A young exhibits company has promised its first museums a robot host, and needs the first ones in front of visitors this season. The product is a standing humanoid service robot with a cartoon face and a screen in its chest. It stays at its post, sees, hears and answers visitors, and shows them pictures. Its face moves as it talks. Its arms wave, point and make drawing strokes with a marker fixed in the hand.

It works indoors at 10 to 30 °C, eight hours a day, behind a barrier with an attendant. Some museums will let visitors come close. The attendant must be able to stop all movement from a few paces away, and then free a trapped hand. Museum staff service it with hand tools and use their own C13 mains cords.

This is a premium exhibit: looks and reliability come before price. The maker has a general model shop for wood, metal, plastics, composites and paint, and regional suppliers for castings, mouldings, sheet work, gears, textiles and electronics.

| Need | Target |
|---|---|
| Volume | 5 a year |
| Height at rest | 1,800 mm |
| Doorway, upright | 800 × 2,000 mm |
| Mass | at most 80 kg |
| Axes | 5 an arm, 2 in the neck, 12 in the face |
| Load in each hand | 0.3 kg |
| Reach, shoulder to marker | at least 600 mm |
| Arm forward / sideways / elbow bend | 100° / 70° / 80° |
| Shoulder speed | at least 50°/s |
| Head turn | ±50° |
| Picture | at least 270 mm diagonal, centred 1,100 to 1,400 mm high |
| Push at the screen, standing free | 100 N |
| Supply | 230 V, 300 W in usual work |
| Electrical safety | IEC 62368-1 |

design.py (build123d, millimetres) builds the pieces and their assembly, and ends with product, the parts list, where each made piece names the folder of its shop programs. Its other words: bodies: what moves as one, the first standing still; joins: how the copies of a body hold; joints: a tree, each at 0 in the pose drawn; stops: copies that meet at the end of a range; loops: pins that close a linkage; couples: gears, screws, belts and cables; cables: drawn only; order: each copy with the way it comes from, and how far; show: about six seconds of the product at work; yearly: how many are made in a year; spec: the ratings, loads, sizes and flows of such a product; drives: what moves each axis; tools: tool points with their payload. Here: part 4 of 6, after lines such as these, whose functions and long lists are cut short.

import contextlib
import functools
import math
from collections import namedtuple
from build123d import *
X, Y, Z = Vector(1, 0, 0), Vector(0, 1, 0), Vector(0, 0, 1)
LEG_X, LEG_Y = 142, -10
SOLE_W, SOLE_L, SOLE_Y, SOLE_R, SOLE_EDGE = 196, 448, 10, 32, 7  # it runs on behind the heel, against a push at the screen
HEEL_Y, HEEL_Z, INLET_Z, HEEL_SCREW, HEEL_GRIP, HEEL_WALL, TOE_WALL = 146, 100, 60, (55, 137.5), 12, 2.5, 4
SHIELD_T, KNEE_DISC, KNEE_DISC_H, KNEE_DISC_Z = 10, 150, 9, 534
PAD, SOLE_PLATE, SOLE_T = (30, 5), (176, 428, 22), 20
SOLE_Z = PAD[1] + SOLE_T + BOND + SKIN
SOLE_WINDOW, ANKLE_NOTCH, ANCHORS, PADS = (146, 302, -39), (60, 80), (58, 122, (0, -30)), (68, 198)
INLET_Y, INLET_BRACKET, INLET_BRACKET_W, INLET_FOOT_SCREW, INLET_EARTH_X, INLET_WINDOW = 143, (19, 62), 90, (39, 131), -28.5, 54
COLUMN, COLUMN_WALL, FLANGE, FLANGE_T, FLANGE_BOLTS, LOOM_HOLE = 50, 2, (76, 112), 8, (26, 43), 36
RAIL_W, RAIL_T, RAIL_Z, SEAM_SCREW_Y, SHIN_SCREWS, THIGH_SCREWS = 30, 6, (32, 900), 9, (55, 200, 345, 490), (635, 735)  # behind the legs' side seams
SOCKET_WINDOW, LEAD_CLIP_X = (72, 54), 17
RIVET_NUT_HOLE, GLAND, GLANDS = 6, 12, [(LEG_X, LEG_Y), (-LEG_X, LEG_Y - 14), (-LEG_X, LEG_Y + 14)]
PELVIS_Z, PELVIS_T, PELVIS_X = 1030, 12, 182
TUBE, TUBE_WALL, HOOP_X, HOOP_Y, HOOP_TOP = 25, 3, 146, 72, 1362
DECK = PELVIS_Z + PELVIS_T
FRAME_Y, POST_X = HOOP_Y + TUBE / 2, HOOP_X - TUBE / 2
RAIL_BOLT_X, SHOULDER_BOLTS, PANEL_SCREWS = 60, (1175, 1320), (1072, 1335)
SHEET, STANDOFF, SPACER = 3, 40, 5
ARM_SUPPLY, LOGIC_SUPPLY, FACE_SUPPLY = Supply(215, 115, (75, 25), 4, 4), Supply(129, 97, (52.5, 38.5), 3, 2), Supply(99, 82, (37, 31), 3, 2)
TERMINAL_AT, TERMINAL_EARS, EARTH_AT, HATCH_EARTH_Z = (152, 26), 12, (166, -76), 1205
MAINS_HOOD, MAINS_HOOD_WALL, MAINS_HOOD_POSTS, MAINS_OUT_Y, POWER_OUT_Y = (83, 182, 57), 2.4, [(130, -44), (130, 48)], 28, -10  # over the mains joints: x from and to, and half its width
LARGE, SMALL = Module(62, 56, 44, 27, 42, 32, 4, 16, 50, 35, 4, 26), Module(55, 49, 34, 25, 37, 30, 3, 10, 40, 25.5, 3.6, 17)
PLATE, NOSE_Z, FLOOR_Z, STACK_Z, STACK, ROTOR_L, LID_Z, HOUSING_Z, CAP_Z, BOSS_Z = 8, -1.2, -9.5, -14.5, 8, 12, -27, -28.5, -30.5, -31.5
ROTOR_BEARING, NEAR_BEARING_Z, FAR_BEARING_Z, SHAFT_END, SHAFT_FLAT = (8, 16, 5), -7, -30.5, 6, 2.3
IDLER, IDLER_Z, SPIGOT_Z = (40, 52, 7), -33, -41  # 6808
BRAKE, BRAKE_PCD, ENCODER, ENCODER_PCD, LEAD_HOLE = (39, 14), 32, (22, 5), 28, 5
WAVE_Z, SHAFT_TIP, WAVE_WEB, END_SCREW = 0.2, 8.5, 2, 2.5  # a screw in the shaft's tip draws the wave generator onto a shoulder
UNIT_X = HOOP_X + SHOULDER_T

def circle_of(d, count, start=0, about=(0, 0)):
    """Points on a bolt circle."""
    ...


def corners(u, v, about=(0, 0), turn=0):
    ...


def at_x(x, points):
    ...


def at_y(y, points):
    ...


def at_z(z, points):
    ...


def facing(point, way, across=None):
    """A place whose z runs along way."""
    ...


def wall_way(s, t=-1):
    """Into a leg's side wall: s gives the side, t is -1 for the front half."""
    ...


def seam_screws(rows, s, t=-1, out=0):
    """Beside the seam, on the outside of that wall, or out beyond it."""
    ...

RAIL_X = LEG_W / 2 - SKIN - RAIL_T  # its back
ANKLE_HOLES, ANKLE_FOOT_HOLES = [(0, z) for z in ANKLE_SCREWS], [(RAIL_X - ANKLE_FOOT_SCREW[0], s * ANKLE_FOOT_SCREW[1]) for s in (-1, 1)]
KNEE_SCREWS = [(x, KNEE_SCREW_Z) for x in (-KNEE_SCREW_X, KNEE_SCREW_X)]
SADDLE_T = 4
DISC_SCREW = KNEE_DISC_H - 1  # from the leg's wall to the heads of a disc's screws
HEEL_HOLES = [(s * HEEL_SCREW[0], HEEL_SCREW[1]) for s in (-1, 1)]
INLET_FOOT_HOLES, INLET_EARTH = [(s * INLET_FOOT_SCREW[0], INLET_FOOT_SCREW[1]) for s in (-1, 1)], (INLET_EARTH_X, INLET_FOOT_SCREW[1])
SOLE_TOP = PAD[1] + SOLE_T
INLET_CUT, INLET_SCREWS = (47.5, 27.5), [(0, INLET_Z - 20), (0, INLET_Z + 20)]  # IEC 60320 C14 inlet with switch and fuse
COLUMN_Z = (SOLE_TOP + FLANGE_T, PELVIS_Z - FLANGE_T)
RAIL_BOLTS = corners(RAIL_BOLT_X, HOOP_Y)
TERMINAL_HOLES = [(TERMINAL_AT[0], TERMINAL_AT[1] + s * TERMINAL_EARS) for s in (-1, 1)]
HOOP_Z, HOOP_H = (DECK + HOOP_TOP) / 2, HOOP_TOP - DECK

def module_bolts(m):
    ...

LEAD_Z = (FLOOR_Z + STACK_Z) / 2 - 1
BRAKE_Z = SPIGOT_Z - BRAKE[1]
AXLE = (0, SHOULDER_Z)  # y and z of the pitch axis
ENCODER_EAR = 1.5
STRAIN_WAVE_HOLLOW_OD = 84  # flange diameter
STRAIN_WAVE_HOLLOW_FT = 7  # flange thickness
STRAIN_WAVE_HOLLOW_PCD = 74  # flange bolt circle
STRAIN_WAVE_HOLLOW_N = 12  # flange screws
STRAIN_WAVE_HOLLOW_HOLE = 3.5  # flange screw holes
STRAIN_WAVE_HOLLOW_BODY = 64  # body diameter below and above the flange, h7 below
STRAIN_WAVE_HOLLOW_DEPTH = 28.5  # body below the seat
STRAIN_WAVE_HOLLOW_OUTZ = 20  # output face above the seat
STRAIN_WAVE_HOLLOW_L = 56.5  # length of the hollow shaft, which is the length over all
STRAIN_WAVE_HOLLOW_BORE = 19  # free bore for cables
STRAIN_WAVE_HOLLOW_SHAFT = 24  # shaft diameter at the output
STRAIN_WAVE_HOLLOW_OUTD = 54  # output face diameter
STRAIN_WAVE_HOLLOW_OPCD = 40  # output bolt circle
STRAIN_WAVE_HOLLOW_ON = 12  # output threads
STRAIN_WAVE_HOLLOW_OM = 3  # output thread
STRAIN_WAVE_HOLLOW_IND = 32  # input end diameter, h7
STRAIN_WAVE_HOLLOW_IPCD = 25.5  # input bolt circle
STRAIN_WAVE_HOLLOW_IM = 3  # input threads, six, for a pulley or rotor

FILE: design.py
def make_strain_wave_hollow_housing():
    up = (Align.CENTER, Align.CENTER, Align.MIN)
    with BuildPart() as case:
        with Locations((0, 0, -STRAIN_WAVE_HOLLOW_DEPTH)):
            Cylinder(STRAIN_WAVE_HOLLOW_BODY / 2, STRAIN_WAVE_HOLLOW_DEPTH + STRAIN_WAVE_HOLLOW_OUTZ - 1, align=up)
        chamfer(case.edges().filter_by(GeomType.CIRCLE), 0.8)
        Cylinder(STRAIN_WAVE_HOLLOW_OD / 2, STRAIN_WAVE_HOLLOW_FT, align=up)
        with Locations((0, 0, STRAIN_WAVE_HOLLOW_FT)):
            with PolarLocations(STRAIN_WAVE_HOLLOW_PCD / 2, STRAIN_WAVE_HOLLOW_N):
                Hole(STRAIN_WAVE_HOLLOW_HOLE / 2, STRAIN_WAVE_HOLLOW_FT)
        with BuildSketch(Plane.XY.offset(0.2 * STRAIN_WAVE_HOLLOW_DEPTH - STRAIN_WAVE_HOLLOW_DEPTH)):  # joint of the input cover
            Circle(STRAIN_WAVE_HOLLOW_BODY / 2 + 1)
            Circle(STRAIN_WAVE_HOLLOW_BODY / 2 - 0.4, mode=Mode.SUBTRACT)
        extrude(amount=0.5, mode=Mode.SUBTRACT)
        with Locations((0, 0, -STRAIN_WAVE_HOLLOW_DEPTH)):
            with PolarLocations(0.43 * STRAIN_WAVE_HOLLOW_BODY, 6, start_angle=30):  # sunk screws of the cover
                Cylinder(0.035 * STRAIN_WAVE_HOLLOW_BODY, 4, mode=Mode.SUBTRACT)
        with Locations((0, 0, 2)):  # the output turns in here, on its rollers
            Cylinder(STRAIN_WAVE_HOLLOW_OUTD / 2 + 0.45, STRAIN_WAVE_HOLLOW_OUTZ, align=up, mode=Mode.SUBTRACT)
        Hole(STRAIN_WAVE_HOLLOW_SHAFT / 2 + 0.45)
    return case.part


def make_strain_wave_hollow_output():
    with BuildPart() as disc:
        with Locations((0, 0, 2.3)):
            Cylinder(STRAIN_WAVE_HOLLOW_OUTD / 2, STRAIN_WAVE_HOLLOW_OUTZ - 2.3, align=(Align.CENTER, Align.CENTER, Align.MIN))
        chamfer(disc.edges().filter_by(GeomType.CIRCLE), 0.5)
        with Locations((0, 0, STRAIN_WAVE_HOLLOW_OUTZ)):
            with PolarLocations(STRAIN_WAVE_HOLLOW_OPCD / 2, STRAIN_WAVE_HOLLOW_ON):
                Hole(STRAIN_WAVE_HOLLOW_OM / 2, 1.5 * STRAIN_WAVE_HOLLOW_OM)
            Cylinder(STRAIN_WAVE_HOLLOW_SHAFT / 2 + 2.5, 2, mode=Mode.SUBTRACT)  # seat of the shaft's seal
        Hole(STRAIN_WAVE_HOLLOW_SHAFT / 2 + 0.45)
    return disc.part


def make_strain_wave_hollow_input_shaft():
    low, up = STRAIN_WAVE_HOLLOW_OUTZ + 1 - STRAIN_WAVE_HOLLOW_L, (Align.CENTER, Align.CENTER, Align.MIN)
    with BuildPart() as shaft:
        with Locations((0, 0, low)):
            Cylinder(STRAIN_WAVE_HOLLOW_SHAFT / 2, STRAIN_WAVE_HOLLOW_L, align=up)
            Cylinder(STRAIN_WAVE_HOLLOW_IND / 2, -STRAIN_WAVE_HOLLOW_DEPTH - 0.4 - low, align=up)
        with Locations((0, 0, low)):
            with PolarLocations(STRAIN_WAVE_HOLLOW_IPCD / 2, 6):
                Cylinder(STRAIN_WAVE_HOLLOW_IM / 2, 9, mode=Mode.SUBTRACT)
        Hole(STRAIN_WAVE_HOLLOW_BORE / 2)
        chamfer(shaft.faces().sort_by(Axis.Z)[-1].edges(), 0.5)
    return shaft.part


PLANETARY_GEAR_MOTOR_D = 36  # gearbox diameter
PLANETARY_GEAR_MOTOR_MOTOR = 35.8  # motor diameter
PLANETARY_GEAR_MOTOR_GEAR = 39.5  # gearbox length, longer with each stage
PLANETARY_GEAR_MOTOR_CAN = 57  # motor length behind it
PLANETARY_GEAR_MOTOR_ENC = 14  # encoder's length behind the motor, without its plug; 0 without one
PLANETARY_GEAR_MOTOR_SHAFT = 8  # shaft diameter
PLANETARY_GEAR_MOTOR_FLAT = 7  # shaft thickness at the flat
PLANETARY_GEAR_MOTOR_CUT = 15  # length of the flat
PLANETARY_GEAR_MOTOR_E = 20  # shaft length from the front face
PLANETARY_GEAR_MOTOR_BOSS = 22  # centring boss diameter
PLANETARY_GEAR_MOTOR_BH = 2.5  # centring boss height
PLANETARY_GEAR_MOTOR_PCD = 28  # bolt circle
PLANETARY_GEAR_MOTOR_N = 4  # tapped holes
PLANETARY_GEAR_MOTOR_MS = 3  # thread of the holes
PLANETARY_GEAR_MOTOR_DEEP = 7  # depth of the holes


def make_planetary_gear_motor_gearbox():
    with BuildPart() as box:
        with Locations((0, 0, -PLANETARY_GEAR_MOTOR_GEAR / 2)):
            Cylinder(PLANETARY_GEAR_MOTOR_D / 2, PLANETARY_GEAR_MOTOR_GEAR)
        chamfer(box.edges(), 0.4)
        with BuildSketch(Plane.XY.offset(-PLANETARY_GEAR_MOTOR_DEEP - 1), Plane.XY.offset(2 - PLANETARY_GEAR_MOTOR_GEAR)):
            Circle(PLANETARY_GEAR_MOTOR_D / 2)
            Circle(PLANETARY_GEAR_MOTOR_D / 2 - 0.4, mode=Mode.SUBTRACT)
        extrude(amount=0.5, mode=Mode.SUBTRACT)  # joints of front cover, ring gear and motor flange
        with Locations((0, 0, PLANETARY_GEAR_MOTOR_BH / 2)):
            Cylinder(PLANETARY_GEAR_MOTOR_BOSS / 2, PLANETARY_GEAR_MOTOR_BH)
        with PolarLocations(PLANETARY_GEAR_MOTOR_PCD / 2, PLANETARY_GEAR_MOTOR_N, 45):
            Cylinder(PLANETARY_GEAR_MOTOR_MS / 2, 2 * PLANETARY_GEAR_MOTOR_DEEP, mode=Mode.SUBTRACT)
        Cylinder(PLANETARY_GEAR_MOTOR_SHAFT / 2 + 0.1, 2 * PLANETARY_GEAR_MOTOR_DEEP, mode=Mode.SUBTRACT)
    return box.part


def make_planetary_gear_motor_motor():
    end = -PLANETARY_GEAR_MOTOR_GEAR - PLANETARY_GEAR_MOTOR_CAN
    with BuildPart() as motor:
        with Locations((0, 0, end + PLANETARY_GEAR_MOTOR_CAN / 2)):
            Cylinder(PLANETARY_GEAR_MOTOR_MOTOR / 2, PLANETARY_GEAR_MOTOR_CAN)
        fillet(motor.edges().group_by(Axis.Z)[0], PLANETARY_GEAR_MOTOR_MOTOR * 0.03)
        with Locations((0, 0, end + PLANETARY_GEAR_MOTOR_CAN * 0.45)):
            Cylinder(PLANETARY_GEAR_MOTOR_MOTOR / 2 + 0.08, PLANETARY_GEAR_MOTOR_CAN * 0.6)  # flux ring rolled round the can
        if PLANETARY_GEAR_MOTOR_ENC:
            with Locations((0, 0, end - PLANETARY_GEAR_MOTOR_ENC / 2)):
                Cylinder(PLANETARY_GEAR_MOTOR_MOTOR * 0.45, PLANETARY_GEAR_MOTOR_ENC)  # encoder under its cap
            with Locations((0, -PLANETARY_GEAR_MOTOR_MOTOR * 0.2, end - PLANETARY_GEAR_MOTOR_ENC - 2)):
                Box(15, 5, 5)  # six-way plug
            with Locations((0, -PLANETARY_GEAR_MOTOR_MOTOR * 0.2, end - PLANETARY_GEAR_MOTOR_ENC - 3)):
                Box(13, 3.6, 4, mode=Mode.SUBTRACT)
        else:
            with Locations((0, 0, end - 1)):
                Cylinder(PLANETARY_GEAR_MOTOR_MOTOR * 0.16, 2)  # rear bearing
            with Locations((PLANETARY_GEAR_MOTOR_MOTOR * 0.33, 0, end - 2.5), (-PLANETARY_GEAR_MOTOR_MOTOR * 0.33, 0, end - 2.5)):
                Box(0.5, PLANETARY_GEAR_MOTOR_MOTOR * 0.09, 7)  # terminals
    return motor.part


def make_planetary_gear_motor_shaft():
    with BuildPart() as shaft:
        with Locations((0, 0, (PLANETARY_GEAR_MOTOR_E - PLANETARY_GEAR_MOTOR_DEEP) / 2)):
            Cylinder(PLANETARY_GEAR_MOTOR_SHAFT / 2, PLANETARY_GEAR_MOTOR_E + PLANETARY_GEAR_MOTOR_DEEP)
        chamfer(shaft.edges().group_by(Axis.Z)[-1], 0.4)
        with Locations((PLANETARY_GEAR_MOTOR_FLAT, 0, PLANETARY_GEAR_MOTOR_E - PLANETARY_GEAR_MOTOR_CUT / 2)):
            Box(PLANETARY_GEAR_MOTOR_SHAFT, PLANETARY_GEAR_MOTOR_SHAFT, PLANETARY_GEAR_MOTOR_CUT, mode=Mode.SUBTRACT)  # the flat
    return shaft.part


CROSSED_ROLLER_BEARING_BOLTED_D = 20  # bore
CROSSED_ROLLER_BEARING_BOLTED_OD = 70  # outer diameter
CROSSED_ROLLER_BEARING_BOLTED_B = 12  # width
CROSSED_ROLLER_BEARING_BOLTED_PITCH = 41.5  # rollers' circle
CROSSED_ROLLER_BEARING_BOLTED_ROLLER = 4.8  # roller diameter, about
CROSSED_ROLLER_BEARING_BOLTED_N = 6  # holes in each ring
CROSSED_ROLLER_BEARING_BOLTED_PCI = 28  # inner ring's holes' circle
CROSSED_ROLLER_BEARING_BOLTED_TH = 3  # inner ring's thread, right through
CROSSED_ROLLER_BEARING_BOLTED_PCO = 57  # outer ring's holes' circle
CROSSED_ROLLER_BEARING_BOLTED_HOLE = 3.4  # outer ring's screw hole
CROSSED_ROLLER_BEARING_BOLTED_HEAD = 6.5  # counterbore diameter
CROSSED_ROLLER_BEARING_BOLTED_SINK = 3.3  # counterbore depth


def make_crossed_roller_bearing_bolted_outer_ring():
    p, h, c = CROSSED_ROLLER_BEARING_BOLTED_PITCH / 2, CROSSED_ROLLER_BEARING_BOLTED_ROLLER * 0.707, CROSSED_ROLLER_BEARING_BOLTED_B / 2
    with BuildPart() as ring:
        with BuildSketch(Plane.XZ):
            with BuildLine():  # the V is the rollers' track
                Polyline((p + 0.25, 0), (CROSSED_ROLLER_BEARING_BOLTED_OD / 2, 0), (CROSSED_ROLLER_BEARING_BOLTED_OD / 2, CROSSED_ROLLER_BEARING_BOLTED_B), (p + 0.25, CROSSED_ROLLER_BEARING_BOLTED_B), (p + 0.25, c + h), (p + 0.25 + h, c), (p + 0.25, c - h), close=True)
            make_face()
        revolve(axis=Axis.Z)
        chamfer(ring.edges().filter_by(GeomType.CIRCLE).group_by(SortBy.RADIUS)[-1], CROSSED_ROLLER_BEARING_BOLTED_B * 0.05)
        with Locations((0, 0, CROSSED_ROLLER_BEARING_BOLTED_B)):
            with PolarLocations(CROSSED_ROLLER_BEARING_BOLTED_PCO / 2, CROSSED_ROLLER_BEARING_BOLTED_N):
                CounterBoreHole(CROSSED_ROLLER_BEARING_BOLTED_HOLE / 2, CROSSED_ROLLER_BEARING_BOLTED_HEAD / 2, CROSSED_ROLLER_BEARING_BOLTED_SINK)
    return ring.part


def make_crossed_roller_bearing_bolted_inner_ring():
    p, h, c = CROSSED_ROLLER_BEARING_BOLTED_PITCH / 2, CROSSED_ROLLER_BEARING_BOLTED_ROLLER * 0.707, CROSSED_ROLLER_BEARING_BOLTED_B / 2
    with BuildPart() as ring:
        with BuildSketch(Plane.XZ):
            with BuildLine():  # the row of crossed rollers is drawn as one ridge on this ring
                Polyline((CROSSED_ROLLER_BEARING_BOLTED_D / 2, 0), (p - 0.25, 0), (p - 0.25, c - h), (p, c - h), (p + h, c), (p, c + h), (p - 0.25, c + h), (p - 0.25, CROSSED_ROLLER_BEARING_BOLTED_B), (CROSSED_ROLLER_BEARING_BOLTED_D / 2, CROSSED_ROLLER_BEARING_BOLTED_B), close=True)
            make_face()
        revolve(axis=Axis.Z)
        chamfer(ring.edges().filter_by(GeomType.CIRCLE).group_by(SortBy.RADIUS)[0], CROSSED_ROLLER_BEARING_BOLTED_B * 0.05)
        with PolarLocations(CROSSED_ROLLER_BEARING_BOLTED_PCI / 2, CROSSED_ROLLER_BEARING_BOLTED_N):
            Cylinder(CROSSED_ROLLER_BEARING_BOLTED_TH / 2, 2 * CROSSED_ROLLER_BEARING_BOLTED_B, mode=Mode.SUBTRACT)  # tapped through
    return ring.part


SPEAKER_FRAME_W = 52  # frame's width, both ways
SPEAKER_FRAME_DEEP = 32  # depth behind the flange
SPEAKER_FRAME_CUT = 48  # cut-out
SPEAKER_FRAME_PITCH = 42  # between the screw holes, both ways
SPEAKER_FRAME_HOLE = 3.4  # screw hole
SPEAKER_FRAME_TRAY = 18  # basket depth
SPEAKER_FRAME_MAG = 40  # magnet diameter
SPEAKER_FRAME_MAG_T = 8  # magnet thickness
SPEAKER_FRAME_MAG_ID = 20  # magnet's hole
SPEAKER_FRAME_PLATE = 3  # thickness of each steel plate at the magnet


def make_speaker_frame_frame():
    a, b = SPEAKER_FRAME_CUT / 2 - 1.5, min(SPEAKER_FRAME_MAG / 2 + 3, SPEAKER_FRAME_CUT / 2 - 2)
    with BuildPart() as frame:
        with BuildSketch(Plane.XZ):  # 0.8 mm sheet, pressed to a bowl
            with BuildLine():
                Polyline((0, -SPEAKER_FRAME_TRAY), (b, -SPEAKER_FRAME_TRAY), (a + 0.9, 0), (a + 0.9, 0.8), (a, 0.8), (b - 0.9, -SPEAKER_FRAME_TRAY + 0.8), (0, -SPEAKER_FRAME_TRAY + 0.8), close=True)
            make_face()
        revolve(axis=Axis.Z)
        with PolarLocations((a + b) / 2, 4):
            with Locations((0, 0, -SPEAKER_FRAME_TRAY * 0.48)):
                Box(12, SPEAKER_FRAME_CUT * 0.42, SPEAKER_FRAME_TRAY * 0.5, mode=Mode.SUBTRACT)  # windows behind the cone
        with BuildSketch():
            with BuildSketch(mode=Mode.PRIVATE) as rounds:
                Circle(SPEAKER_FRAME_W / 2)
                with GridLocations(SPEAKER_FRAME_PITCH, SPEAKER_FRAME_PITCH, 2, 2):
                    Circle(SPEAKER_FRAME_HOLE)
            make_hull(rounds.sketch.edges())
            Circle(a, mode=Mode.SUBTRACT)
            with GridLocations(SPEAKER_FRAME_PITCH, SPEAKER_FRAME_PITCH, 2, 2):
                Circle(SPEAKER_FRAME_HOLE / 2, mode=Mode.SUBTRACT)
        extrude(amount=0.8)
        with Locations((0, 0, -SPEAKER_FRAME_TRAY), (0, 0, -SPEAKER_FRAME_TRAY - SPEAKER_FRAME_PLATE - SPEAKER_FRAME_MAG_T)):
            Cylinder(SPEAKER_FRAME_MAG / 2 - 1, SPEAKER_FRAME_PLATE, align=(Align.CENTER, Align.CENTER, Align.MAX))
        with Locations((0, 0, -SPEAKER_FRAME_TRAY)):
            Cylinder(SPEAKER_FRAME_MAG_ID / 2 - 2, SPEAKER_FRAME_DEEP - SPEAKER_FRAME_TRAY, align=(Align.CENTER, Align.CENTER, Align.MAX))  # the pole
    return frame.part


def make_speaker_frame_magnet():
    with BuildPart() as magnet:
        with Locations((0, 0, -SPEAKER_FRAME_TRAY - SPEAKER_FRAME_PLATE)):
            Cylinder(SPEAKER_FRAME_MAG / 2, SPEAKER_FRAME_MAG_T, align=(Align.CENTER, Align.CENTER, Align.MAX))
            Cylinder(SPEAKER_FRAME_MAG_ID / 2, SPEAKER_FRAME_MAG_T, align=(Align.CENTER, Align.CENTER, Align.MAX), mode=Mode.SUBTRACT)
        chamfer(magnet.edges().filter_by(GeomType.CIRCLE), 0.5)
    return magnet.part


def make_speaker_frame_cone():
    a, c, low, roll = SPEAKER_FRAME_CUT / 2 - 1.5, SPEAKER_FRAME_MAG_ID / 2 - 1.4, -SPEAKER_FRAME_TRAY + 2.5, 0.08 * SPEAKER_FRAME_W
    with BuildPart() as cone:
        with BuildSketch(Plane.XZ):  # edge, half-round roll, cone and dust cap: one curve drawn twice, 0.4 mm apart
            with BuildLine():
                for z in (0.8, 1.2):
                    Line((a + 1.5, z), (a - 0.5, z))
                    ThreePointArc((a - 0.5, z), (a - 0.5 - roll / 2, z + 0.35 * roll), (a - 0.5 - roll, z))
                    Line((a - 0.5 - roll, z), (c, low + z))
                    ThreePointArc((c, low + z), (c / 2, low + z + 0.26 * c), (0, low + z + 0.35 * c))
                Line((a + 1.5, 0.8), (a + 1.5, 1.2))
                Line((0, low + 0.35 * c + 0.8), (0, low + 0.35 * c + 1.2))
            make_face()
        revolve(axis=Axis.Z)
        with BuildSketch(Plane.XY.offset(0.8)):  # the card ring that holds the edge down
            Circle(SPEAKER_FRAME_W / 2 - 0.5)
            Circle(a + 0.5, mode=Mode.SUBTRACT)
            with GridLocations(SPEAKER_FRAME_PITCH, SPEAKER_FRAME_PITCH, 2, 2):
                Circle(SPEAKER_FRAME_HOLE, mode=Mode.SUBTRACT)
        extrude(amount=1.2)
    return cone.part


def make_speaker_frame_terminals():
    inner = SPEAKER_FRAME_MAG / 2 - 0.9
    long = min(SPEAKER_FRAME_CUT / 2 - 0.8, SPEAKER_FRAME_MAG / 2 + 8) - inner  # so that the tags pass the cut-out
    with BuildPart() as terminals:
        with Locations((0, -inner, -SPEAKER_FRAME_TRAY)):
            Box(10, 2.8, 1, align=(Align.CENTER, Align.MAX, Align.MAX))  # fibre board under the bowl's floor
        with Locations((-3, -inner, -SPEAKER_FRAME_TRAY - 1), (3, -inner, -SPEAKER_FRAME_TRAY - 1)):
            Box(2.4, long, 0.5, align=(Align.CENTER, Align.MAX, Align.MAX))
    return terminals.part


TERMINAL_STRIP_POLES = 5  # poles
TERMINAL_STRIP_PITCH = 8  # pitch
TERMINAL_STRIP_L = 39  # length
TERMINAL_STRIP_W = 16.5  # width, along the wires
TERMINAL_STRIP_H = 13  # height
TERMINAL_STRIP_HOLE = 2.7  # fixing hole between poles
TERMINAL_STRIP_TUBE = 4.4  # brass tube diameter
TERMINAL_STRIP_BORE = 2.8  # wire hole
TERMINAL_STRIP_SCREW = 2.5  # clamp screw thread
TERMINAL_STRIP_HEAD = 4.0  # clamp screw's head, slotted, held in its shaft
TERMINAL_STRIP_SY = 4.2  # screws from the middle, along the wires


def make_terminal_strip_housing():
    mid = 1.2 + TERMINAL_STRIP_TUBE / 2
    with BuildPart() as housing:
        with BuildSketch():
            Rectangle(TERMINAL_STRIP_L - 2, TERMINAL_STRIP_HOLE + 2.4)  # the web that joins the poles
        extrude(amount=2.5)
        with GridLocations(TERMINAL_STRIP_PITCH, 1, TERMINAL_STRIP_POLES, 1):
            Box(TERMINAL_STRIP_PITCH - 1, TERMINAL_STRIP_W, mid + TERMINAL_STRIP_TUBE / 2 + 0.8, align=(Align.CENTER, Align.CENTER, Align.MIN))
            with Locations((0, -TERMINAL_STRIP_SY), (0, TERMINAL_STRIP_SY)):
                Cylinder(TERMINAL_STRIP_HEAD / 2 + 1.05, TERMINAL_STRIP_H, align=(Align.CENTER, Align.CENTER, Align.MIN))
        with GridLocations(TERMINAL_STRIP_PITCH, 1, TERMINAL_STRIP_POLES - 1, 1):
            Cylinder(TERMINAL_STRIP_HOLE / 2, 3 * TERMINAL_STRIP_H, mode=Mode.SUBTRACT)  # for the fixing screws, whose heads sit between the towers
        with GridLocations(TERMINAL_STRIP_PITCH, 1, TERMINAL_STRIP_POLES, 1):
            with Locations(Location((0, 0, mid), (90, 0, 0))):
                Cylinder(TERMINAL_STRIP_TUBE / 2 + 0.03, TERMINAL_STRIP_W + 1, mode=Mode.SUBTRACT)
            with Locations((0, -TERMINAL_STRIP_SY, mid), (0, TERMINAL_STRIP_SY, mid)):
                Cylinder(TERMINAL_STRIP_SCREW / 2 + 0.5, TERMINAL_STRIP_H, align=(Align.CENTER, Align.CENTER, Align.MIN), mode=Mode.SUBTRACT)
            with Locations((0, -TERMINAL_STRIP_SY, mid + TERMINAL_STRIP_TUBE / 2), (0, TERMINAL_STRIP_SY, mid + TERMINAL_STRIP_TUBE / 2)):
                Cylinder(TERMINAL_STRIP_HEAD / 2 + 0.25, TERMINAL_STRIP_H, align=(Align.CENTER, Align.CENTER, Align.MIN), mode=Mode.SUBTRACT)  # room for the head to come down
    return housing.part


def make_terminal_strip_tubes():
    with BuildPart() as tubes:
        with GridLocations(TERMINAL_STRIP_PITCH, 1, TERMINAL_STRIP_POLES, 1):
            with Locations(Location((0, 0, 1.2 + TERMINAL_STRIP_TUBE / 2), (90, 0, 0))):
                Cylinder(TERMINAL_STRIP_TUBE / 2, TERMINAL_STRIP_W - 4)
                Cylinder(TERMINAL_STRIP_BORE / 2, TERMINAL_STRIP_W, mode=Mode.SUBTRACT)
            with Locations((0, -TERMINAL_STRIP_SY, 1.2 + TERMINAL_STRIP_TUBE / 2), (0, TERMINAL_STRIP_SY, 1.2 + TERMINAL_STRIP_TUBE / 2)):
                Cylinder(TERMINAL_STRIP_SCREW / 2 + 0.03, TERMINAL_STRIP_H, align=(Align.CENTER, Align.CENTER, Align.MIN), mode=Mode.SUBTRACT)
    return tubes.part


def make_terminal_strip_screws():
    tip = 1.2 + TERMINAL_STRIP_TUBE / 2 + TERMINAL_STRIP_BORE / 2
    with BuildPart() as screws:
        with GridLocations(TERMINAL_STRIP_PITCH, 1, TERMINAL_STRIP_POLES, 1):
            with Locations((0, -TERMINAL_STRIP_SY, tip), (0, TERMINAL_STRIP_SY, tip)):
                Cylinder(TERMINAL_STRIP_SCREW / 2, TERMINAL_STRIP_H - 1.5 - tip, align=(Align.CENTER, Align.CENTER, Align.MIN))
            with Locations((0, -TERMINAL_STRIP_SY, TERMINAL_STRIP_H - 1.5), (0, TERMINAL_STRIP_SY, TERMINAL_STRIP_H - 1.5)):
                Cylinder(TERMINAL_STRIP_HEAD / 2, 0.7 * TERMINAL_STRIP_SCREW, align=(Align.CENTER, Align.CENTER, Align.MAX))
                Box(TERMINAL_STRIP_HEAD + 1, 0.8, 1.8, mode=Mode.SUBTRACT)
    return screws.part


IEC_INLET_SWITCH_W = 50  # overall width
IEC_INLET_SWITCH_H = 51.5  # overall height
IEC_INLET_SWITCH_CORE = 31  # width of the flange without its screw lugs
IEC_INLET_SWITCH_T = 3  # flange thickness
IEC_INLET_SWITCH_CUT_W = 27.5  # cut-out width
IEC_INLET_SWITCH_CUT_H = 47.5  # cut-out height
IEC_INLET_SWITCH_CUT_R = 2  # largest corner radius of the cut-out
IEC_INLET_SWITCH_SCREWS = [-20, 20]  # screws from the middle, along x; none if it snaps in
IEC_INLET_SWITCH_SCREW = 3.4  # screw hole, countersunk for M3
IEC_INLET_SWITCH_CLIPS = []  # sides with a snap, -1 and 1; none if it is screwed
IEC_INLET_SWITCH_PANEL = 5  # panel thickness (snap-in: exact, screwed: the most)
IEC_INLET_SWITCH_INLET_Y = -13.5  # middle of the inlet from the middle of the cut-out
IEC_INLET_SWITCH_FUSE_Y = [0.3]  # middle of the fuse drawer; none without a fuse
IEC_INLET_SWITCH_SWITCH_Y = 14  # middle of the switch
IEC_INLET_SWITCH_TILT = 9  # the rocker's tilt to either side
IEC_INLET_SWITCH_BEHIND = 24  # depth of the body behind the panel's outside
IEC_INLET_SWITCH_TAB = 4.8  # tab width, 0.8 thick
IEC_INLET_SWITCH_TAB_L = 8  # tab length


def make_iec_inlet_switch_inlet():
    floor = IEC_INLET_SWITCH_T - 16.5  # the pins stand on it
    with BuildPart() as inlet:
        with BuildSketch():
            RectangleRounded(IEC_INLET_SWITCH_CORE, IEC_INLET_SWITCH_H, 2)
            for x in IEC_INLET_SWITCH_SCREWS:
                with Locations((x, 0)):
                    Circle(IEC_INLET_SWITCH_W / 2 - abs(x))
            make_hull()
        extrude(amount=IEC_INLET_SWITCH_T)
        with BuildSketch():
            RectangleRounded(IEC_INLET_SWITCH_CUT_W - 0.4, IEC_INLET_SWITCH_CUT_H - 0.4, IEC_INLET_SWITCH_CUT_R + 0.3)
        extrude(amount=-IEC_INLET_SWITCH_BEHIND)
        with BuildSketch(Plane.XY.offset(IEC_INLET_SWITCH_T)):
            with Locations((0, IEC_INLET_SWITCH_INLET_Y)):
                Polygon((-12.3, -8.3), (12.3, -8.3), (12.3, 3.3), (7.3, 8.3), (-7.3, 8.3), (-12.3, 3.3), align=None)
        extrude(amount=-16.5, mode=Mode.SUBTRACT)
        with Locations((-7, IEC_INLET_SWITCH_INLET_Y - 2, floor - 0.5), (7, IEC_INLET_SWITCH_INLET_Y - 2, floor - 0.5), (0, IEC_INLET_SWITCH_INLET_Y + 2, floor - 0.5)):
            Box(2, 4, 15.5, align=(Align.CENTER, Align.CENTER, Align.MIN))
        with Locations((-7, IEC_INLET_SWITCH_INLET_Y - 2, -IEC_INLET_SWITCH_BEHIND), (7, IEC_INLET_SWITCH_INLET_Y - 2, -IEC_INLET_SWITCH_BEHIND), (0, IEC_INLET_SWITCH_INLET_Y + 2, -IEC_INLET_SWITCH_BEHIND), *[(x, IEC_INLET_SWITCH_SWITCH_Y + y, -IEC_INLET_SWITCH_BEHIND) for x in (-4, 4) for y in (-3.5, 3.5)]):
            Box(0.8, IEC_INLET_SWITCH_TAB, 2 * IEC_INLET_SWITCH_TAB_L)
        with Locations((0, IEC_INLET_SWITCH_SWITCH_Y, IEC_INLET_SWITCH_T)):
            Box(19.2, 13, 18, mode=Mode.SUBTRACT)  # the rocker's well
        for x in IEC_INLET_SWITCH_SCREWS:
            with Locations((x, 0, IEC_INLET_SWITCH_T)):
                CounterSinkHole(IEC_INLET_SWITCH_SCREW / 2, 3.36, counter_sink_angle=90)
        for side in IEC_INLET_SWITCH_CLIPS:  # snaps that spring out behind the panel
            with BuildSketch(Plane.XZ):
                Polygon((side * (IEC_INLET_SWITCH_CUT_W / 2 - 0.5), -IEC_INLET_SWITCH_PANEL - 0.1), (side * (IEC_INLET_SWITCH_CUT_W / 2 + 1), -IEC_INLET_SWITCH_PANEL - 0.1), (side * (IEC_INLET_SWITCH_CUT_W / 2 - 0.5), -IEC_INLET_SWITCH_PANEL - 7), align=None)
            extrude(amount=4, both=True)
        for y in IEC_INLET_SWITCH_FUSE_Y:
            with BuildSketch(Plane.XY.offset(IEC_INLET_SWITCH_T)):
                with Locations((0, y)):
                    Rectangle(24, 8)
                    Rectangle(23, 7, mode=Mode.SUBTRACT)
                with Locations((0, y - 3)):
                    Rectangle(7, 2)  # notch to pull the drawer out
            extrude(amount=-1.5, mode=Mode.SUBTRACT)
    return inlet.part


def make_iec_inlet_switch_rocker():
    with BuildPart() as rocker:
        with BuildSketch(Plane.XZ):
            Polygon((-8.8, 3.2), (0, 1.8), (8.8, 3.2), (8.2, -3), (-8.2, -3), align=None)
        extrude(amount=6.3, both=True)
    return rocker.part.moved(Location((0, IEC_INLET_SWITCH_SWITCH_Y, IEC_INLET_SWITCH_T - 1), (0, -IEC_INLET_SWITCH_TILT, 0)))


EMERGENCY_STOP_D = 22  # threaded body in the hole
EMERGENCY_STOP_COLLAR = 29.5  # collar diameter
EMERGENCY_STOP_COLLAR_H = 11  # collar height
EMERGENCY_STOP_HEAD = 40  # mushroom head diameter
EMERGENCY_STOP_HEAD_H = 19  # head height
EMERGENCY_STOP_RISE = 39  # head's top above the panel, without a key
EMERGENCY_STOP_TRAVEL = 5  # travel to the latch
EMERGENCY_STOP_KEY_D = 0  # lock barrel in the head, 0 for twist release
EMERGENCY_STOP_PANEL = 2  # panel thickness that it is drawn for
EMERGENCY_STOP_MAX_PANEL = 5  # thickest panel
EMERGENCY_STOP_NUT = 29  # fixing ring diameter
EMERGENCY_STOP_NUT_H = 6  # fixing ring height
EMERGENCY_STOP_DEEP = 47  # depth behind the panel's front, without solder tabs
EMERGENCY_STOP_BLOCK_W = 10  # width of one contact block
EMERGENCY_STOP_BLOCK_L = 38  # length of the contact blocks
EMERGENCY_STOP_BLOCKS = 2  # contact blocks side by side
EMERGENCY_STOP_SCREW = 5.5  # head of a terminal screw, turned from behind (0: solder tabs)
EMERGENCY_STOP_TERM_W = 0  # solder tab's width (0: screw terminals)
EMERGENCY_STOP_TERM_T = 0  # solder tab's thickness
EMERGENCY_STOP_TERM_L = 0  # solder tab's length


def make_emergency_stop_body():
    with BuildPart() as body:
        Cylinder(EMERGENCY_STOP_COLLAR / 2, EMERGENCY_STOP_COLLAR_H, align=(Align.CENTER, Align.CENTER, Align.MIN))
        fillet(body.edges().group_by(Axis.Z)[-1], 1.2)
        Cylinder(EMERGENCY_STOP_D / 2, EMERGENCY_STOP_MAX_PANEL + EMERGENCY_STOP_NUT_H + 2, rotation=(180, 0, 0), align=(Align.CENTER, Align.CENTER, Align.MIN))
        with Locations((0, 0, EMERGENCY_STOP_COLLAR_H)):
            Cylinder(0.41 * EMERGENCY_STOP_D + 0.15, 2 * EMERGENCY_STOP_TRAVEL + 2, mode=Mode.SUBTRACT)  # the head's stem slides here
    return body.part


def make_emergency_stop_head():
    with BuildPart() as head:
        with Locations((0, 0, EMERGENCY_STOP_RISE - EMERGENCY_STOP_HEAD_H / 2)):
            Cylinder(EMERGENCY_STOP_HEAD / 2, EMERGENCY_STOP_HEAD_H)
        fillet(head.edges().group_by(Axis.Z)[-1], 0.5 * EMERGENCY_STOP_HEAD_H)
        fillet(head.edges().group_by(Axis.Z)[0], 1.5)
        with Locations((0, 0, EMERGENCY_STOP_COLLAR_H - 0.8)):
            Cylinder(0.41 * EMERGENCY_STOP_D, EMERGENCY_STOP_RISE - EMERGENCY_STOP_COLLAR_H - 2, align=(Align.CENTER, Align.CENTER, Align.MIN))
        if EMERGENCY_STOP_KEY_D:
            with Locations((0, 0, EMERGENCY_STOP_RISE - 1)):
                Cylinder(EMERGENCY_STOP_KEY_D / 2, 5, align=(Align.CENTER, Align.CENTER, Align.MIN))
            with Locations((0, 0, EMERGENCY_STOP_RISE + 4)):
                Box(2, 0.55 * EMERGENCY_STOP_KEY_D, 6, mode=Mode.SUBTRACT)  # keyway
        else:
            with BuildSketch(Plane.XY.offset(EMERGENCY_STOP_RISE)):  # arrows that show the way to turn
                for a in (0, 120, 240):
                    SlotArc(CenterArc((0, 0), 0.19 * EMERGENCY_STOP_HEAD, a, 60), 0.035 * EMERGENCY_STOP_HEAD)
                    with Locations(Location((0.19 * EMERGENCY_STOP_HEAD * math.cos(math.radians(a)), 0.19 * EMERGENCY_STOP_HEAD * math.sin(math.radians(a)), 0), (0, 0, a + 30))):
                        RegularPolygon(0.07 * EMERGENCY_STOP_HEAD, 3)
            extrude(amount=-0.7, mode=Mode.SUBTRACT)
    return head.part


def make_emergency_stop_nut():
    with BuildPart() as nut:
        with Locations((0, 0, -EMERGENCY_STOP_PANEL - EMERGENCY_STOP_NUT_H / 2)):
            Cylinder(EMERGENCY_STOP_NUT / 2, EMERGENCY_STOP_NUT_H)
            with PolarLocations(EMERGENCY_STOP_NUT / 2, 12):
                Cylinder(0.05 * EMERGENCY_STOP_NUT, EMERGENCY_STOP_NUT_H, mode=Mode.SUBTRACT)
            Cylinder(EMERGENCY_STOP_D / 2, EMERGENCY_STOP_NUT_H, mode=Mode.SUBTRACT)
    return nut.part


def make_emergency_stop_contacts():
    top = -EMERGENCY_STOP_MAX_PANEL - EMERGENCY_STOP_NUT_H - 2
    with BuildPart() as contacts:
        with Locations((0, 0, top - 3)):
            Box(EMERGENCY_STOP_COLLAR, EMERGENCY_STOP_COLLAR, 6)  # coupling on the body's end
        fillet(contacts.edges().filter_by(Axis.Z), 2)
        with Locations((0, 0, (top - 6 - EMERGENCY_STOP_DEEP) / 2)):
            with GridLocations(EMERGENCY_STOP_BLOCK_W, 0, EMERGENCY_STOP_BLOCKS, 1):
                Box(EMERGENCY_STOP_BLOCK_W - 0.3, EMERGENCY_STOP_BLOCK_L, EMERGENCY_STOP_DEEP + top - 6)
        if EMERGENCY_STOP_SCREW:
            with GridLocations(EMERGENCY_STOP_BLOCK_W, EMERGENCY_STOP_BLOCK_L, EMERGENCY_STOP_BLOCKS, 2):
                with Locations((0, 0, 8 - EMERGENCY_STOP_DEEP)):
                    Box(4.5, 12, 4.5, mode=Mode.SUBTRACT)  # the wire goes in at the block's end
            with GridLocations(EMERGENCY_STOP_BLOCK_W, EMERGENCY_STOP_BLOCK_L - 10, EMERGENCY_STOP_BLOCKS, 2):
                with Locations((0, 0, -EMERGENCY_STOP_DEEP)):
                    Cylinder(EMERGENCY_STOP_SCREW / 2 + 0.5, 6, mode=Mode.SUBTRACT)
                with Locations((0, 0, 2.2 - EMERGENCY_STOP_DEEP)):
                    Cylinder(EMERGENCY_STOP_SCREW / 2, 2.4)  # terminal screw, sunk
                with Locations((0, 0, 1 - EMERGENCY_STOP_DEEP)):
                    Box(EMERGENCY_STOP_SCREW, 1, 1.6, mode=Mode.SUBTRACT)
        else:
            with Locations((0, 0, -EMERGENCY_STOP_DEEP - EMERGENCY_STOP_TERM_L / 2)):
                with GridLocations(EMERGENCY_STOP_BLOCK_W, EMERGENCY_STOP_BLOCK_L - 1.6 * EMERGENCY_STOP_TERM_W, EMERGENCY_STOP_BLOCKS, 2):
                    Box(EMERGENCY_STOP_TERM_W, EMERGENCY_STOP_TERM_T, EMERGENCY_STOP_TERM_L)
    return contacts.part


PANEL_PUSH_BUTTON_BARREL = 16  # barrel thread, major diameter
PANEL_PUSH_BUTTON_HEAD = 18  # head diameter
PANEL_PUSH_BUTTON_HEAD_H = 2  # head height
PANEL_PUSH_BUTTON_BUTTON = 12  # button diameter
PANEL_PUSH_BUTTON_RAISE = 0.3  # how far the button stands above the head
PANEL_PUSH_BUTTON_TRAVEL = 2.5  # button travel
PANEL_PUSH_BUTTON_THREAD_L = 15  # threaded length behind the panel's front
PANEL_PUSH_BUTTON_DEPTH = 26  # depth behind the panel's front, without the tabs
PANEL_PUSH_BUTTON_TABS = [[-4.0, 0], [0, 0], [4.0, 0]]  # tabs' places, x and y
PANEL_PUSH_BUTTON_TAB_L = 7  # tab length
PANEL_PUSH_BUTTON_NUT = 18  # nut across flats
PANEL_PUSH_BUTTON_PANEL = 2  # panel thickness for which the nut is drawn
PANEL_PUSH_BUTTON_RING = []  # diameter of the light ring, on lit sizes


def make_panel_push_button_body():
    with BuildPart() as body:
        with Locations((0, 0, PANEL_PUSH_BUTTON_HEAD_H / 2)):
            Cylinder(PANEL_PUSH_BUTTON_HEAD / 2, PANEL_PUSH_BUTTON_HEAD_H)
        chamfer(body.edges().sort_by(Axis.Z)[-1], 0.8)
        with Locations((0, 0, -PANEL_PUSH_BUTTON_THREAD_L / 2)):
            Cylinder(PANEL_PUSH_BUTTON_BARREL / 2, PANEL_PUSH_BUTTON_THREAD_L)
        with Locations((0, 0, -PANEL_PUSH_BUTTON_DEPTH / 2)):
            Cylinder(PANEL_PUSH_BUTTON_BARREL / 2 - 1, PANEL_PUSH_BUTTON_DEPTH)  # plastic switch block
        with Locations(*[(x, y, -PANEL_PUSH_BUTTON_DEPTH - PANEL_PUSH_BUTTON_TAB_L / 2) for x, y in PANEL_PUSH_BUTTON_TABS]):
            Box(0.5, 2.2 if PANEL_PUSH_BUTTON_BARREL < 14 else 2.8, PANEL_PUSH_BUTTON_TAB_L)
        with Locations(*[Location((x, y, -PANEL_PUSH_BUTTON_DEPTH - PANEL_PUSH_BUTTON_TAB_L + 2), (0, 90, 0)) for x, y in PANEL_PUSH_BUTTON_TABS]):
            Cylinder(0.6, 1, mode=Mode.SUBTRACT)
        for ring in PANEL_PUSH_BUTTON_RING:  # light ring round the button
            with Locations((0, 0, PANEL_PUSH_BUTTON_HEAD_H)):
                Cylinder(ring / 2, 0.5, mode=Mode.SUBTRACT)
        with Locations((0, 0, PANEL_PUSH_BUTTON_HEAD_H - 2.6 - PANEL_PUSH_BUTTON_TRAVEL)):
            Cylinder(PANEL_PUSH_BUTTON_BUTTON / 2 + 0.1, 9, align=(Align.CENTER, Align.CENTER, Align.MIN), mode=Mode.SUBTRACT)
    return body.part


def make_panel_push_button_button():
    with BuildPart() as button:
        with Locations((0, 0, PANEL_PUSH_BUTTON_HEAD_H - 2.5)):
            Cylinder(PANEL_PUSH_BUTTON_BUTTON / 2, 2.5 + PANEL_PUSH_BUTTON_RAISE, align=(Align.CENTER, Align.CENTER, Align.MIN))
        fillet(button.edges().sort_by(Axis.Z)[-1], 0.25)
    return button.part


def make_panel_push_button_nut():
    with BuildPart() as nut:
        with BuildSketch(Plane.XY.offset(-PANEL_PUSH_BUTTON_PANEL)):
            RegularPolygon(PANEL_PUSH_BUTTON_NUT / 2, 6, major_radius=False)
            Circle(PANEL_PUSH_BUTTON_BARREL / 2 + 0.04, mode=Mode.SUBTRACT)
        extrude(amount=-3)
    return nut.part


P_CLIP_D = 6  # diameter of the cable, pipe or hose that it holds
P_CLIP_W = 12  # width of the steel band
P_CLIP_T = 0.8  # thickness of the band
P_CLIP_LINER = 1.5  # thickness of the rubber under the band
P_CLIP_BEND = 1.5  # inner radius of the upper leg's bend
P_CLIP_HOLE = 5.3  # screw hole
P_CLIP_HX = 11.5  # from the bundle's axis to the screw
P_CLIP_END = 17.5  # from the bundle's axis to the legs' end
P_CLIP_RUN = 4.0  # straight rubber on the lower leg
P_CLIP_ARC = 275  # how far the rubber goes round the loop
P_CLIP_WIDE = 14.4  # width over the rubber


def make_p_clip_band():
    r, b = P_CLIP_D / 2 + P_CLIP_LINER + P_CLIP_T / 2, P_CLIP_BEND + P_CLIP_T / 2  # to the middle of the band: the loop, the upper leg's bend
    zl, zu = r + P_CLIP_T / 2, 1.5 * P_CLIP_T + 0.2
    fall = math.asin((zl - zu - b) / (r + b))
    xb = (r + b) * math.cos(fall)
    deg = math.degrees(fall)
    with BuildPart() as band:
        with BuildLine(Plane.XZ) as path:
            Line((P_CLIP_END, P_CLIP_T / 2), (0, P_CLIP_T / 2))
            CenterArc((0, zl), r, -90, -270 - deg)
            CenterArc((xb, zu + b), b, 180 - deg, 90 + deg)
            Line((xb, zu), (P_CLIP_END, zu))
        with BuildSketch(Plane(origin=(P_CLIP_END, 0, P_CLIP_T / 2), x_dir=(0, 1, 0), z_dir=(-1, 0, 0))):
            Rectangle(P_CLIP_W, P_CLIP_T)
        sweep(path=path.line)
        with Locations((P_CLIP_HX, 0)):
            Cylinder(P_CLIP_HOLE / 2, 10, mode=Mode.SUBTRACT)
        fillet(band.edges().filter_by(Axis.Z).group_by(Axis.X)[-1], 0.4 * P_CLIP_W)  # the legs' rounded ends
    return band.part


def make_p_clip_liner():
    r = P_CLIP_D / 2 + P_CLIP_LINER  # the band's inside
    zl = r + P_CLIP_T
    with BuildPart() as liner:
        with BuildSketch(Plane.YZ) as channel:  # a channel that grips the band's edges
            with Locations((0, (P_CLIP_T + P_CLIP_LINER - 0.8) / 2)):
                Rectangle(P_CLIP_WIDE, P_CLIP_T + P_CLIP_LINER + 0.8)
            with Locations((0, P_CLIP_T / 2)):
                Rectangle(P_CLIP_W + 0.1, P_CLIP_T + 0.1, mode=Mode.SUBTRACT)
            with Locations((0, -0.5)):
                Rectangle(P_CLIP_W - 4, 1.2, mode=Mode.SUBTRACT)
        extrude(amount=P_CLIP_RUN)
        revolve(channel.sketch, axis=Axis((0, 0, zl), (0, 1, 0)), revolution_arc=P_CLIP_ARC)
        split(bisect_by=Plane.XY)  # the screw presses the lips flat on the face below
    return liner.part


P_CLIP_R, P_CLIP_LEGS, WASHER_M5 = P_CLIP_D / 2 + P_CLIP_LINER + P_CLIP_T, 2 * P_CLIP_T + 0.2, (5.3, 10, 1)


RIVET_NUT_D = 4  # thread
RIVET_NUT_BODY = 5.9  # body diameter
RIVET_NUT_HEAD = 6.9  # head diameter
RIVET_NUT_HT = 0.5  # head thickness
RIVET_NUT_L = 10.5  # whole length before setting
RIVET_NUT_TL = 4.5  # threaded length, at the far end
RIVET_NUT_NECK = 4.7  # bore of the thin-walled neck


def make_rivet_nut_nut():
    with BuildPart() as nut:
        Cylinder(RIVET_NUT_HEAD / 2, RIVET_NUT_HT, align=(Align.CENTER, Align.CENTER, Align.MIN))
        Cylinder(RIVET_NUT_BODY / 2, RIVET_NUT_L - RIVET_NUT_HT, align=(Align.CENTER, Align.CENTER, Align.MAX))
        chamfer(nut.faces().sort_by(Axis.Z)[0].edges(), 0.4)
        with Locations((0, 0, (RIVET_NUT_HT - RIVET_NUT_L) / 2 - 0.3)):
            with PolarLocations(RIVET_NUT_BODY / 2, 24):  # straight knurl
                Box(0.3, 0.06 * RIVET_NUT_BODY, RIVET_NUT_L - RIVET_NUT_HT - 0.6, mode=Mode.SUBTRACT)
        Cylinder(RIVET_NUT_D / 2, 3 * RIVET_NUT_L, mode=Mode.SUBTRACT)
        with Locations((0, 0, RIVET_NUT_HT - RIVET_NUT_L + RIVET_NUT_TL)):  # the neck that folds
            Cylinder(RIVET_NUT_NECK / 2, RIVET_NUT_L, align=(Align.CENTER, Align.CENTER, Align.MIN), mode=Mode.SUBTRACT)
    return nut.part


# ---------------------------------------------------------------- Putting it together

PLACES, BODIES, JOINS, JOINTS, COUPLES, LOOPS, MOTORS, TOOLS, CABLES = {}, {"frame": []}, [], [], [], [], [], [], []
STEPS = [[]]  # the order of assembly, and after it the groups that are still open
HERE = Location()


def listed(v):
    return [round(c, 4) for c in v]

class Link:
    """A body, and the place from which its pieces are measured."""

    def __init__(self, body, place=HERE):
        self.body, self.place = body, place

    def at(self, place=HERE, body=None):
        return Link(body or self.body, self.place * place)

    def point(self, p):
        return (self.place * Pos(p)).position

    def way(self, v):
        return self.point(v) - self.point((0, 0, 0))

    def lay(self, name, at=HERE):
        PLACES.setdefault(name, []).append(self.place * at)
        copy = f"{name}-{len(PLACES[name])}"
        BODIES.setdefault(self.body, []).append(copy)
        return copy

    def step(self, copies, way, travel=60):
        """They come from way, or along a path of several moves."""
        move = {"path": [listed(self.way(v)) for v in way]} if isinstance(way, list) else {"from": listed(self.way(way)), "travel": travel}
        STEPS[-1].append({"put": copies, **(move if STEPS[-1] else {})})

    def put(self, name, way=Z, at=HERE, travel=60, **joins):
        """One copy in a step of its own; glue=, weld= and the like name what it is joined to."""
        copy = self.lay(name, at)
        self.step([copy], way, travel)
        JOINS.extend([copy, other, kind] for kind, others in joins.items() for other in ([others] if isinstance(others, str) else others))
        return copy

    def unit(self, names, way=Z, at=HERE, travel=60):
        """The parts of a bought unit that go in as one."""
        copies = [self.lay(name, at) for name in names]
        self.step(copies, way, travel)
        return copies

    def screws(self, name, points, way, travel=45, then=None):
        """Their shanks point along way; then is the way out of a confined place."""
        copies = [self.lay(name, facing(p, -way)) for p in points]
        self.step(copies, [-way * travel, then] if then else -way, travel)
        return copies

    def tie(self, name, at, to):
        copy = self.lay(name, at)
        STEPS[-1].append({"put": [copy], "in_place": "tied"})
        JOINS.append([copy, to, "tie"])

    @contextlib.contextmanager
    def aside(self, name, way, travel=80):
        """What is put inside is built on the bench first."""
        STEPS.append([])
        yield
        STEPS[0].append({"group": name, "steps": STEPS.pop()})
        self.step([f"@{name}"], way, travel)

    def hinge(self, name, moves, at, axis, travel=None, posed=0):
        """The link that turns on this one; travel is counted from the straight pose."""
        JOINTS.append({"name": name, "type": "hinge", "on": self.body, "moves": moves, "at": listed(self.point(at)), "axis": listed(self.way(axis)), **({"range": [end - posed for end in travel]} if travel else {})})
        return self.at(Pos(at) * Location((0, 0, 0), tuple(axis), posed) * Pos(-Vector(at)), moves)

    def button(self, name, travel):
        """The link that is pushed in along -z."""
        JOINTS.append({"name": name, "type": "slide", "on": self.body, "moves": name, "at": listed(self.point((0, 0, 0))), "axis": listed(self.way(-Z)), "range": [0, travel]})
        return self.at(body=name)


def drive(joint, by, rated, peak, speed, brake=False):
    MOTORS.append({"joint": joint, "by": by, "rated": rated, "peak": peak, "speed": speed, "brake": brake})


def bearing(name, outer, inner, at, way):
    rings = [outer.lay(f"Outer ring {name}", at), inner.lay(f"Inner ring {name}", at)]
    outer.step(rings, way, 70)
    return rings


FRAME = Link("frame")
TURNED = Rot(0, 0, 180)


def build_leg(hand, x):
    leg = FRAME.at(Pos(x, LEG_Y, 0))
    with leg.aside(f"{hand} leg", Z, 50):
        sole = leg.put("Sole plate")
        for at in corners(*PADS, (0, SOLE_Y)):
            leg.put("Rubber foot", -Z, Pos(*at, PAD[1]), glue=sole)
        cover = leg.put("Sole cover", glue=sole)
        with leg.aside(f"{hand} column", Z):
            column = leg.put("Leg column")
            leg.put("Column flange", -Z, Pos(0, 0, COLUMN_Z[0] - FLANGE_T), weld=column)
            leg.put("Column flange", Z, Pos(0, 0, COLUMN_Z[1]), weld=column)
        for half in (leg, leg.at(TURNED)):
            for at in at_y(-COLUMN / 2, KNEE_SCREWS):
                half.put("Rivet nut", -Y, facing(at, -Y), crimp=column)  # drawn before it is set
        leg.put("Column grommet", Y, facing((0, COLUMN / 2, INLET_Z + 10), Y))
        leg.screws("Cap screw M8x20", at_z(COLUMN_Z[0], corners(*FLANGE_BOLTS)), -Z)
    return cover


def build_inlet(leg):
    """The bracket is lowered into its window in the sole's cover; the paint is masked under its foot."""
    inlet, foot = leg.at(facing((0, INLET_Y, INLET_Z), Y, -X) * Rot(0, 0, 90)), SOLE_TOP + SHEET
    rocker = inlet.hinge("mains switch", "mains rocker", (0, IEC_INLET_SWITCH_SWITCH_Y, 2), Y, (0, 2 * IEC_INLET_SWITCH_TILT))
    with leg.aside("inlet", [3.5 * Z, 70 * Y]):
        leg.put("Inlet bracket")
        body = inlet.lay("Mains inlet")
        inlet.step([body, rocker.lay("Mains rocker")], Z)
        leg.screws("Sunk screw M3x8", at_y(INLET_Y + IEC_INLET_SWITCH_T, INLET_SCREWS), -Y)
        inlet.put("Inlet boot", -Z, Pos(0, 0, -SHEET), press=body)
    leg.screws("Cap screw M4x10", at_z(foot, INLET_FOOT_HOLES), -Z, 75)
    leg.put("Toothed washer", Z, Pos(*INLET_EARTH, foot), 75)
    leg.put("Earth terminal", [8 * Z, 25 * -X, 60 * Z], Pos(*INLET_EARTH, foot + 0.5) * Rot(0, 0, -90))
    leg.screws("Cap screw M4x12", at_z(foot + 1.3, [INLET_EARTH]), -Z, 75)


def build_socket(leg):
    """The attendant's lead is plugged in, and clipped to the bracket with a loop of slack."""
    back, clip = leg.at(facing((0, INLET_Y - SHEET, INLET_Z), Y)), leg.at(facing((LEAD_CLIP_X, INLET_Y, INLET_Z), Y))
    with leg.aside("socket", [3.5 * Z, 70 * Y]):
        leg.put("Socket bracket")
        back.put("Signal socket", -Z)
        back.put("Socket nut", Z, Pos(0, 0, SHEET))
        clip.unit(["Lead clip band", "Lead clip liner"])
        clip.put("Washer M5", Z, Pos(P_CLIP_HX, 0, P_CLIP_LEGS))
        clip.screws("Cap screw M5x8", [(P_CLIP_HX, 0, P_CLIP_LEGS + WASHER_M5[2])], -Z)
        back.put("Signal plug")
    leg.screws("Cap screw M4x10", at_z(SOLE_TOP + SHEET, INLET_FOOT_HOLES), -Z, 75)


def dress_leg(hand, x, cover):
    """Each half is the same, front and rear, and comes off with its screws: shield and toe cap are bonded to one shell only."""
    leg, thighs, shins = FRAME.at(Pos(x, LEG_Y, 0)), [], []
    halves = {"front": leg, "rear": leg.at(TURNED)}
    for half in halves.values():
        half.put("Knee band", -Y, travel=140)
        half.screws("Cap screw M4x14", at_y(-COLUMN / 2 - SADDLE_T, KNEE_SCREWS), Y)
    for k, half in enumerate(halves.values(), 1):
        with half.aside(f"{hand} rail {k}", [4 * Z, 60 * X]):
            half.put("Seam rail")
            half.put("Ankle bracket", -X)
            half.screws("Cap screw M4x8", at_x(RAIL_X - SHEET, ANKLE_HOLES), X)
        half.screws("Cap screw M4x10", at_z(SOLE_TOP + SHEET, ANKLE_FOOT_HOLES), -Z)
    for half in halves.values():
        shins.append(half.put("Shin shell", -Y, travel=220))
        thighs.append(half.put("Thigh shell", -Y, travel=220))
        for s in (-1, 1):
            half.screws("Sunk screw M3x8", seam_screws(SHIN_SCREWS + THIGH_SCREWS, s), wall_way(s), 20)
    for half in halves.values():
        half.put("Knee disc", X, travel=30)
        for t in (-1, 1):
            half.screws("Sunk screw M3x16", seam_screws([KNEE_DISC_Z], 1, t, DISC_SCREW), wall_way(1, t), 20)
    leg.put("Knee shield", -Y, glue=thighs[0])
    leg.put("Toe cap", -Y, travel=110, glue=shins[0])
    if hand == "left":
        build_inlet(leg)
    else:
        build_socket(leg)
    halves["rear"].put("Mains heel" if hand == "left" else "Signal heel", -Y, travel=80)
    leg.screws("Cap screw M4x20", at_z(SOLE_Z + HEEL_GRIP, HEEL_HOLES), -Z, 85)
    return thighs


def build_frame():
    FRAME.put("Pelvis plate")
    FRAME.screws("Cap screw M8x20", at_z(COLUMN_Z[1], [p for x in (-LEG_X, LEG_X) for p in corners(*FLANGE_BOLTS, (x, LEG_Y))]), Z)
    FRAME.put("Arm supply", Z, Pos(0, 0, DECK))
    FRAME.screws("Cap screw M4x16", at_z(PELVIS_Z, corners(*ARM_SUPPLY.holes)), Z)
    FRAME.unit(["Terminal strip", "Terminal tubes", "Terminal screws"], Z, Pos(*TERMINAL_AT, DECK) * Rot(0, 0, 90))
    FRAME.screws("Cap screw M2.5x12", at_z(DECK + 6.4, TERMINAL_HOLES), -Z)
    FRAME.screws("Cable gland", at_z(DECK, GLANDS), -Z)
    for half in (FRAME, FRAME.at(TURNED)):
        half.put("Toothed washer", Z, Pos(*EARTH_AT, DECK))
        half.put("Earth terminal", Z, Pos(*EARTH_AT, DECK + 0.5))
        half.screws("Cap screw M4x8", at_z(DECK + 1.3, [EARTH_AT]), -Z)
    for name, y in (("front", -HOOP_Y), ("rear", HOOP_Y)):
        hoop = FRAME.at(Pos(0, y, 0))  # welded in a jig, and drilled afterwards
        with hoop.aside(f"{name} hoop", Z):
            rail = hoop.put("Hoop rail", Z, Pos(0, 0, DECK + TUBE / 2) * Rot(180, 0, 0))
            posts = [hoop.put("Hoop upright", s * X, facing((s * POST_X, 0, HOOP_Z), s * X, Z), weld=rail) for s in (-1, 1)]
            hoop.put("Hoop rail", Z, Pos(0, 0, HOOP_TOP - TUBE / 2), weld=posts)
            out = Y * y / HOOP_Y
            for post, s in zip(posts, (-1, 1)):
                for z in PANEL_SCREWS:
                    hoop.put("Hoop bush", out, facing(Vector(s * POST_X, 0, z) + out * TUBE / 2, out), weld=post)
    FRAME.screws("Cap screw M6x12", at_z(DECK + TUBE_WALL, RAIL_BOLTS), -Z)
    FRAME.screws("Standoff M4x40", at_z(DECK, MAINS_HOOD_POSTS), -Z)
    FRAME.put("Mains hood")
    FRAME.screws("Cap screw M4x10", at_z(DECK + STANDOFF + MAINS_HOOD_WALL, MAINS_HOOD_POSTS), -Z)


def build_module(joint, link, driven, place, m, kind):
    """Frameless motor, encoder and flat reducer, on the two faces of a plate of link. Gives the motor's two parts."""
    size, braked = "Large" if m is LARGE else "Small", kind == "Roll"
    fixed, output = link.at(place), driven.at(place)
    spinning = fixed.hinge(f"{joint} rotor", f"{joint} rotor", (0, 0, 0), Z)
    with fixed.aside(f"{joint} motor", -Z):
        housing = fixed.put(f"{size} motor housing")
        fixed.put("Lead bush", X, facing((m.d / 2, 0, LEAD_Z), X), press=housing)
        near_rings = bearing("688", fixed, spinning, Pos(0, 0, NEAR_BEARING_Z), -Z)
        stator = fixed.put(f"{size} stator", -Z, glue=housing)
        with spinning.aside(f"{joint} shaft", -Z):
            shaft = spinning.put(f"{kind} rotor shaft")
            rotor = spinning.put(f"{size} rotor", -Z, glue=shaft)
        with fixed.aside(f"{joint} cap", -Z):
            fixed.put(f"{kind} motor cap")
            far_rings = bearing("688", fixed, spinning, Pos(0, 0, FAR_BEARING_Z), Z)
        wave = spinning.put(f"{size} wave generator")
        spinning.screws("Cap screw M2.5x8", [(0, 0, SHAFT_TIP + WAVE_WEB)], -Z)
    JOINS.extend([rings[1], shaft, "press"] for rings in (near_rings, far_rings))
    flange = output.lay(f"{size} reducer output")
    fixed.step([fixed.lay(f"{size} reducer housing"), flange], Z)
    fixed.screws("Button screw M3x35", at_z(CAP_Z, module_bolts(m)), Z)
    if braked:
        fixed.step([fixed.lay("Brake body", Pos(0, 0, SPIGOT_Z)), spinning.lay("Brake disc", Pos(0, 0, SPIGOT_Z))], -Z)
        fixed.screws("Cap screw M2.5x20", at_z(BRAKE_Z, circle_of(BRAKE_PCD, 2)), Z)
    end = Pos(0, 0, BRAKE_Z if braked else BOSS_Z)
    spinning.put("Encoder magnet", -Z, end, glue=shaft)
    fixed.put("Encoder case", -Z, end)
    fixed.at(end).screws("Cap screw M2x5", at_z(-ENCODER_EAR, circle_of(ENCODER_PCD, 2, 90)), Z)
    COUPLES.append({"follows": f"{joint} rotor", "drive": joint, "ratio": -100, "between": [wave, flange], "unit": True})
    return [stator, rotor]


# Where the modules and their plugs sit
PITCH_UNIT = facing((UNIT_X, *AXLE), X)
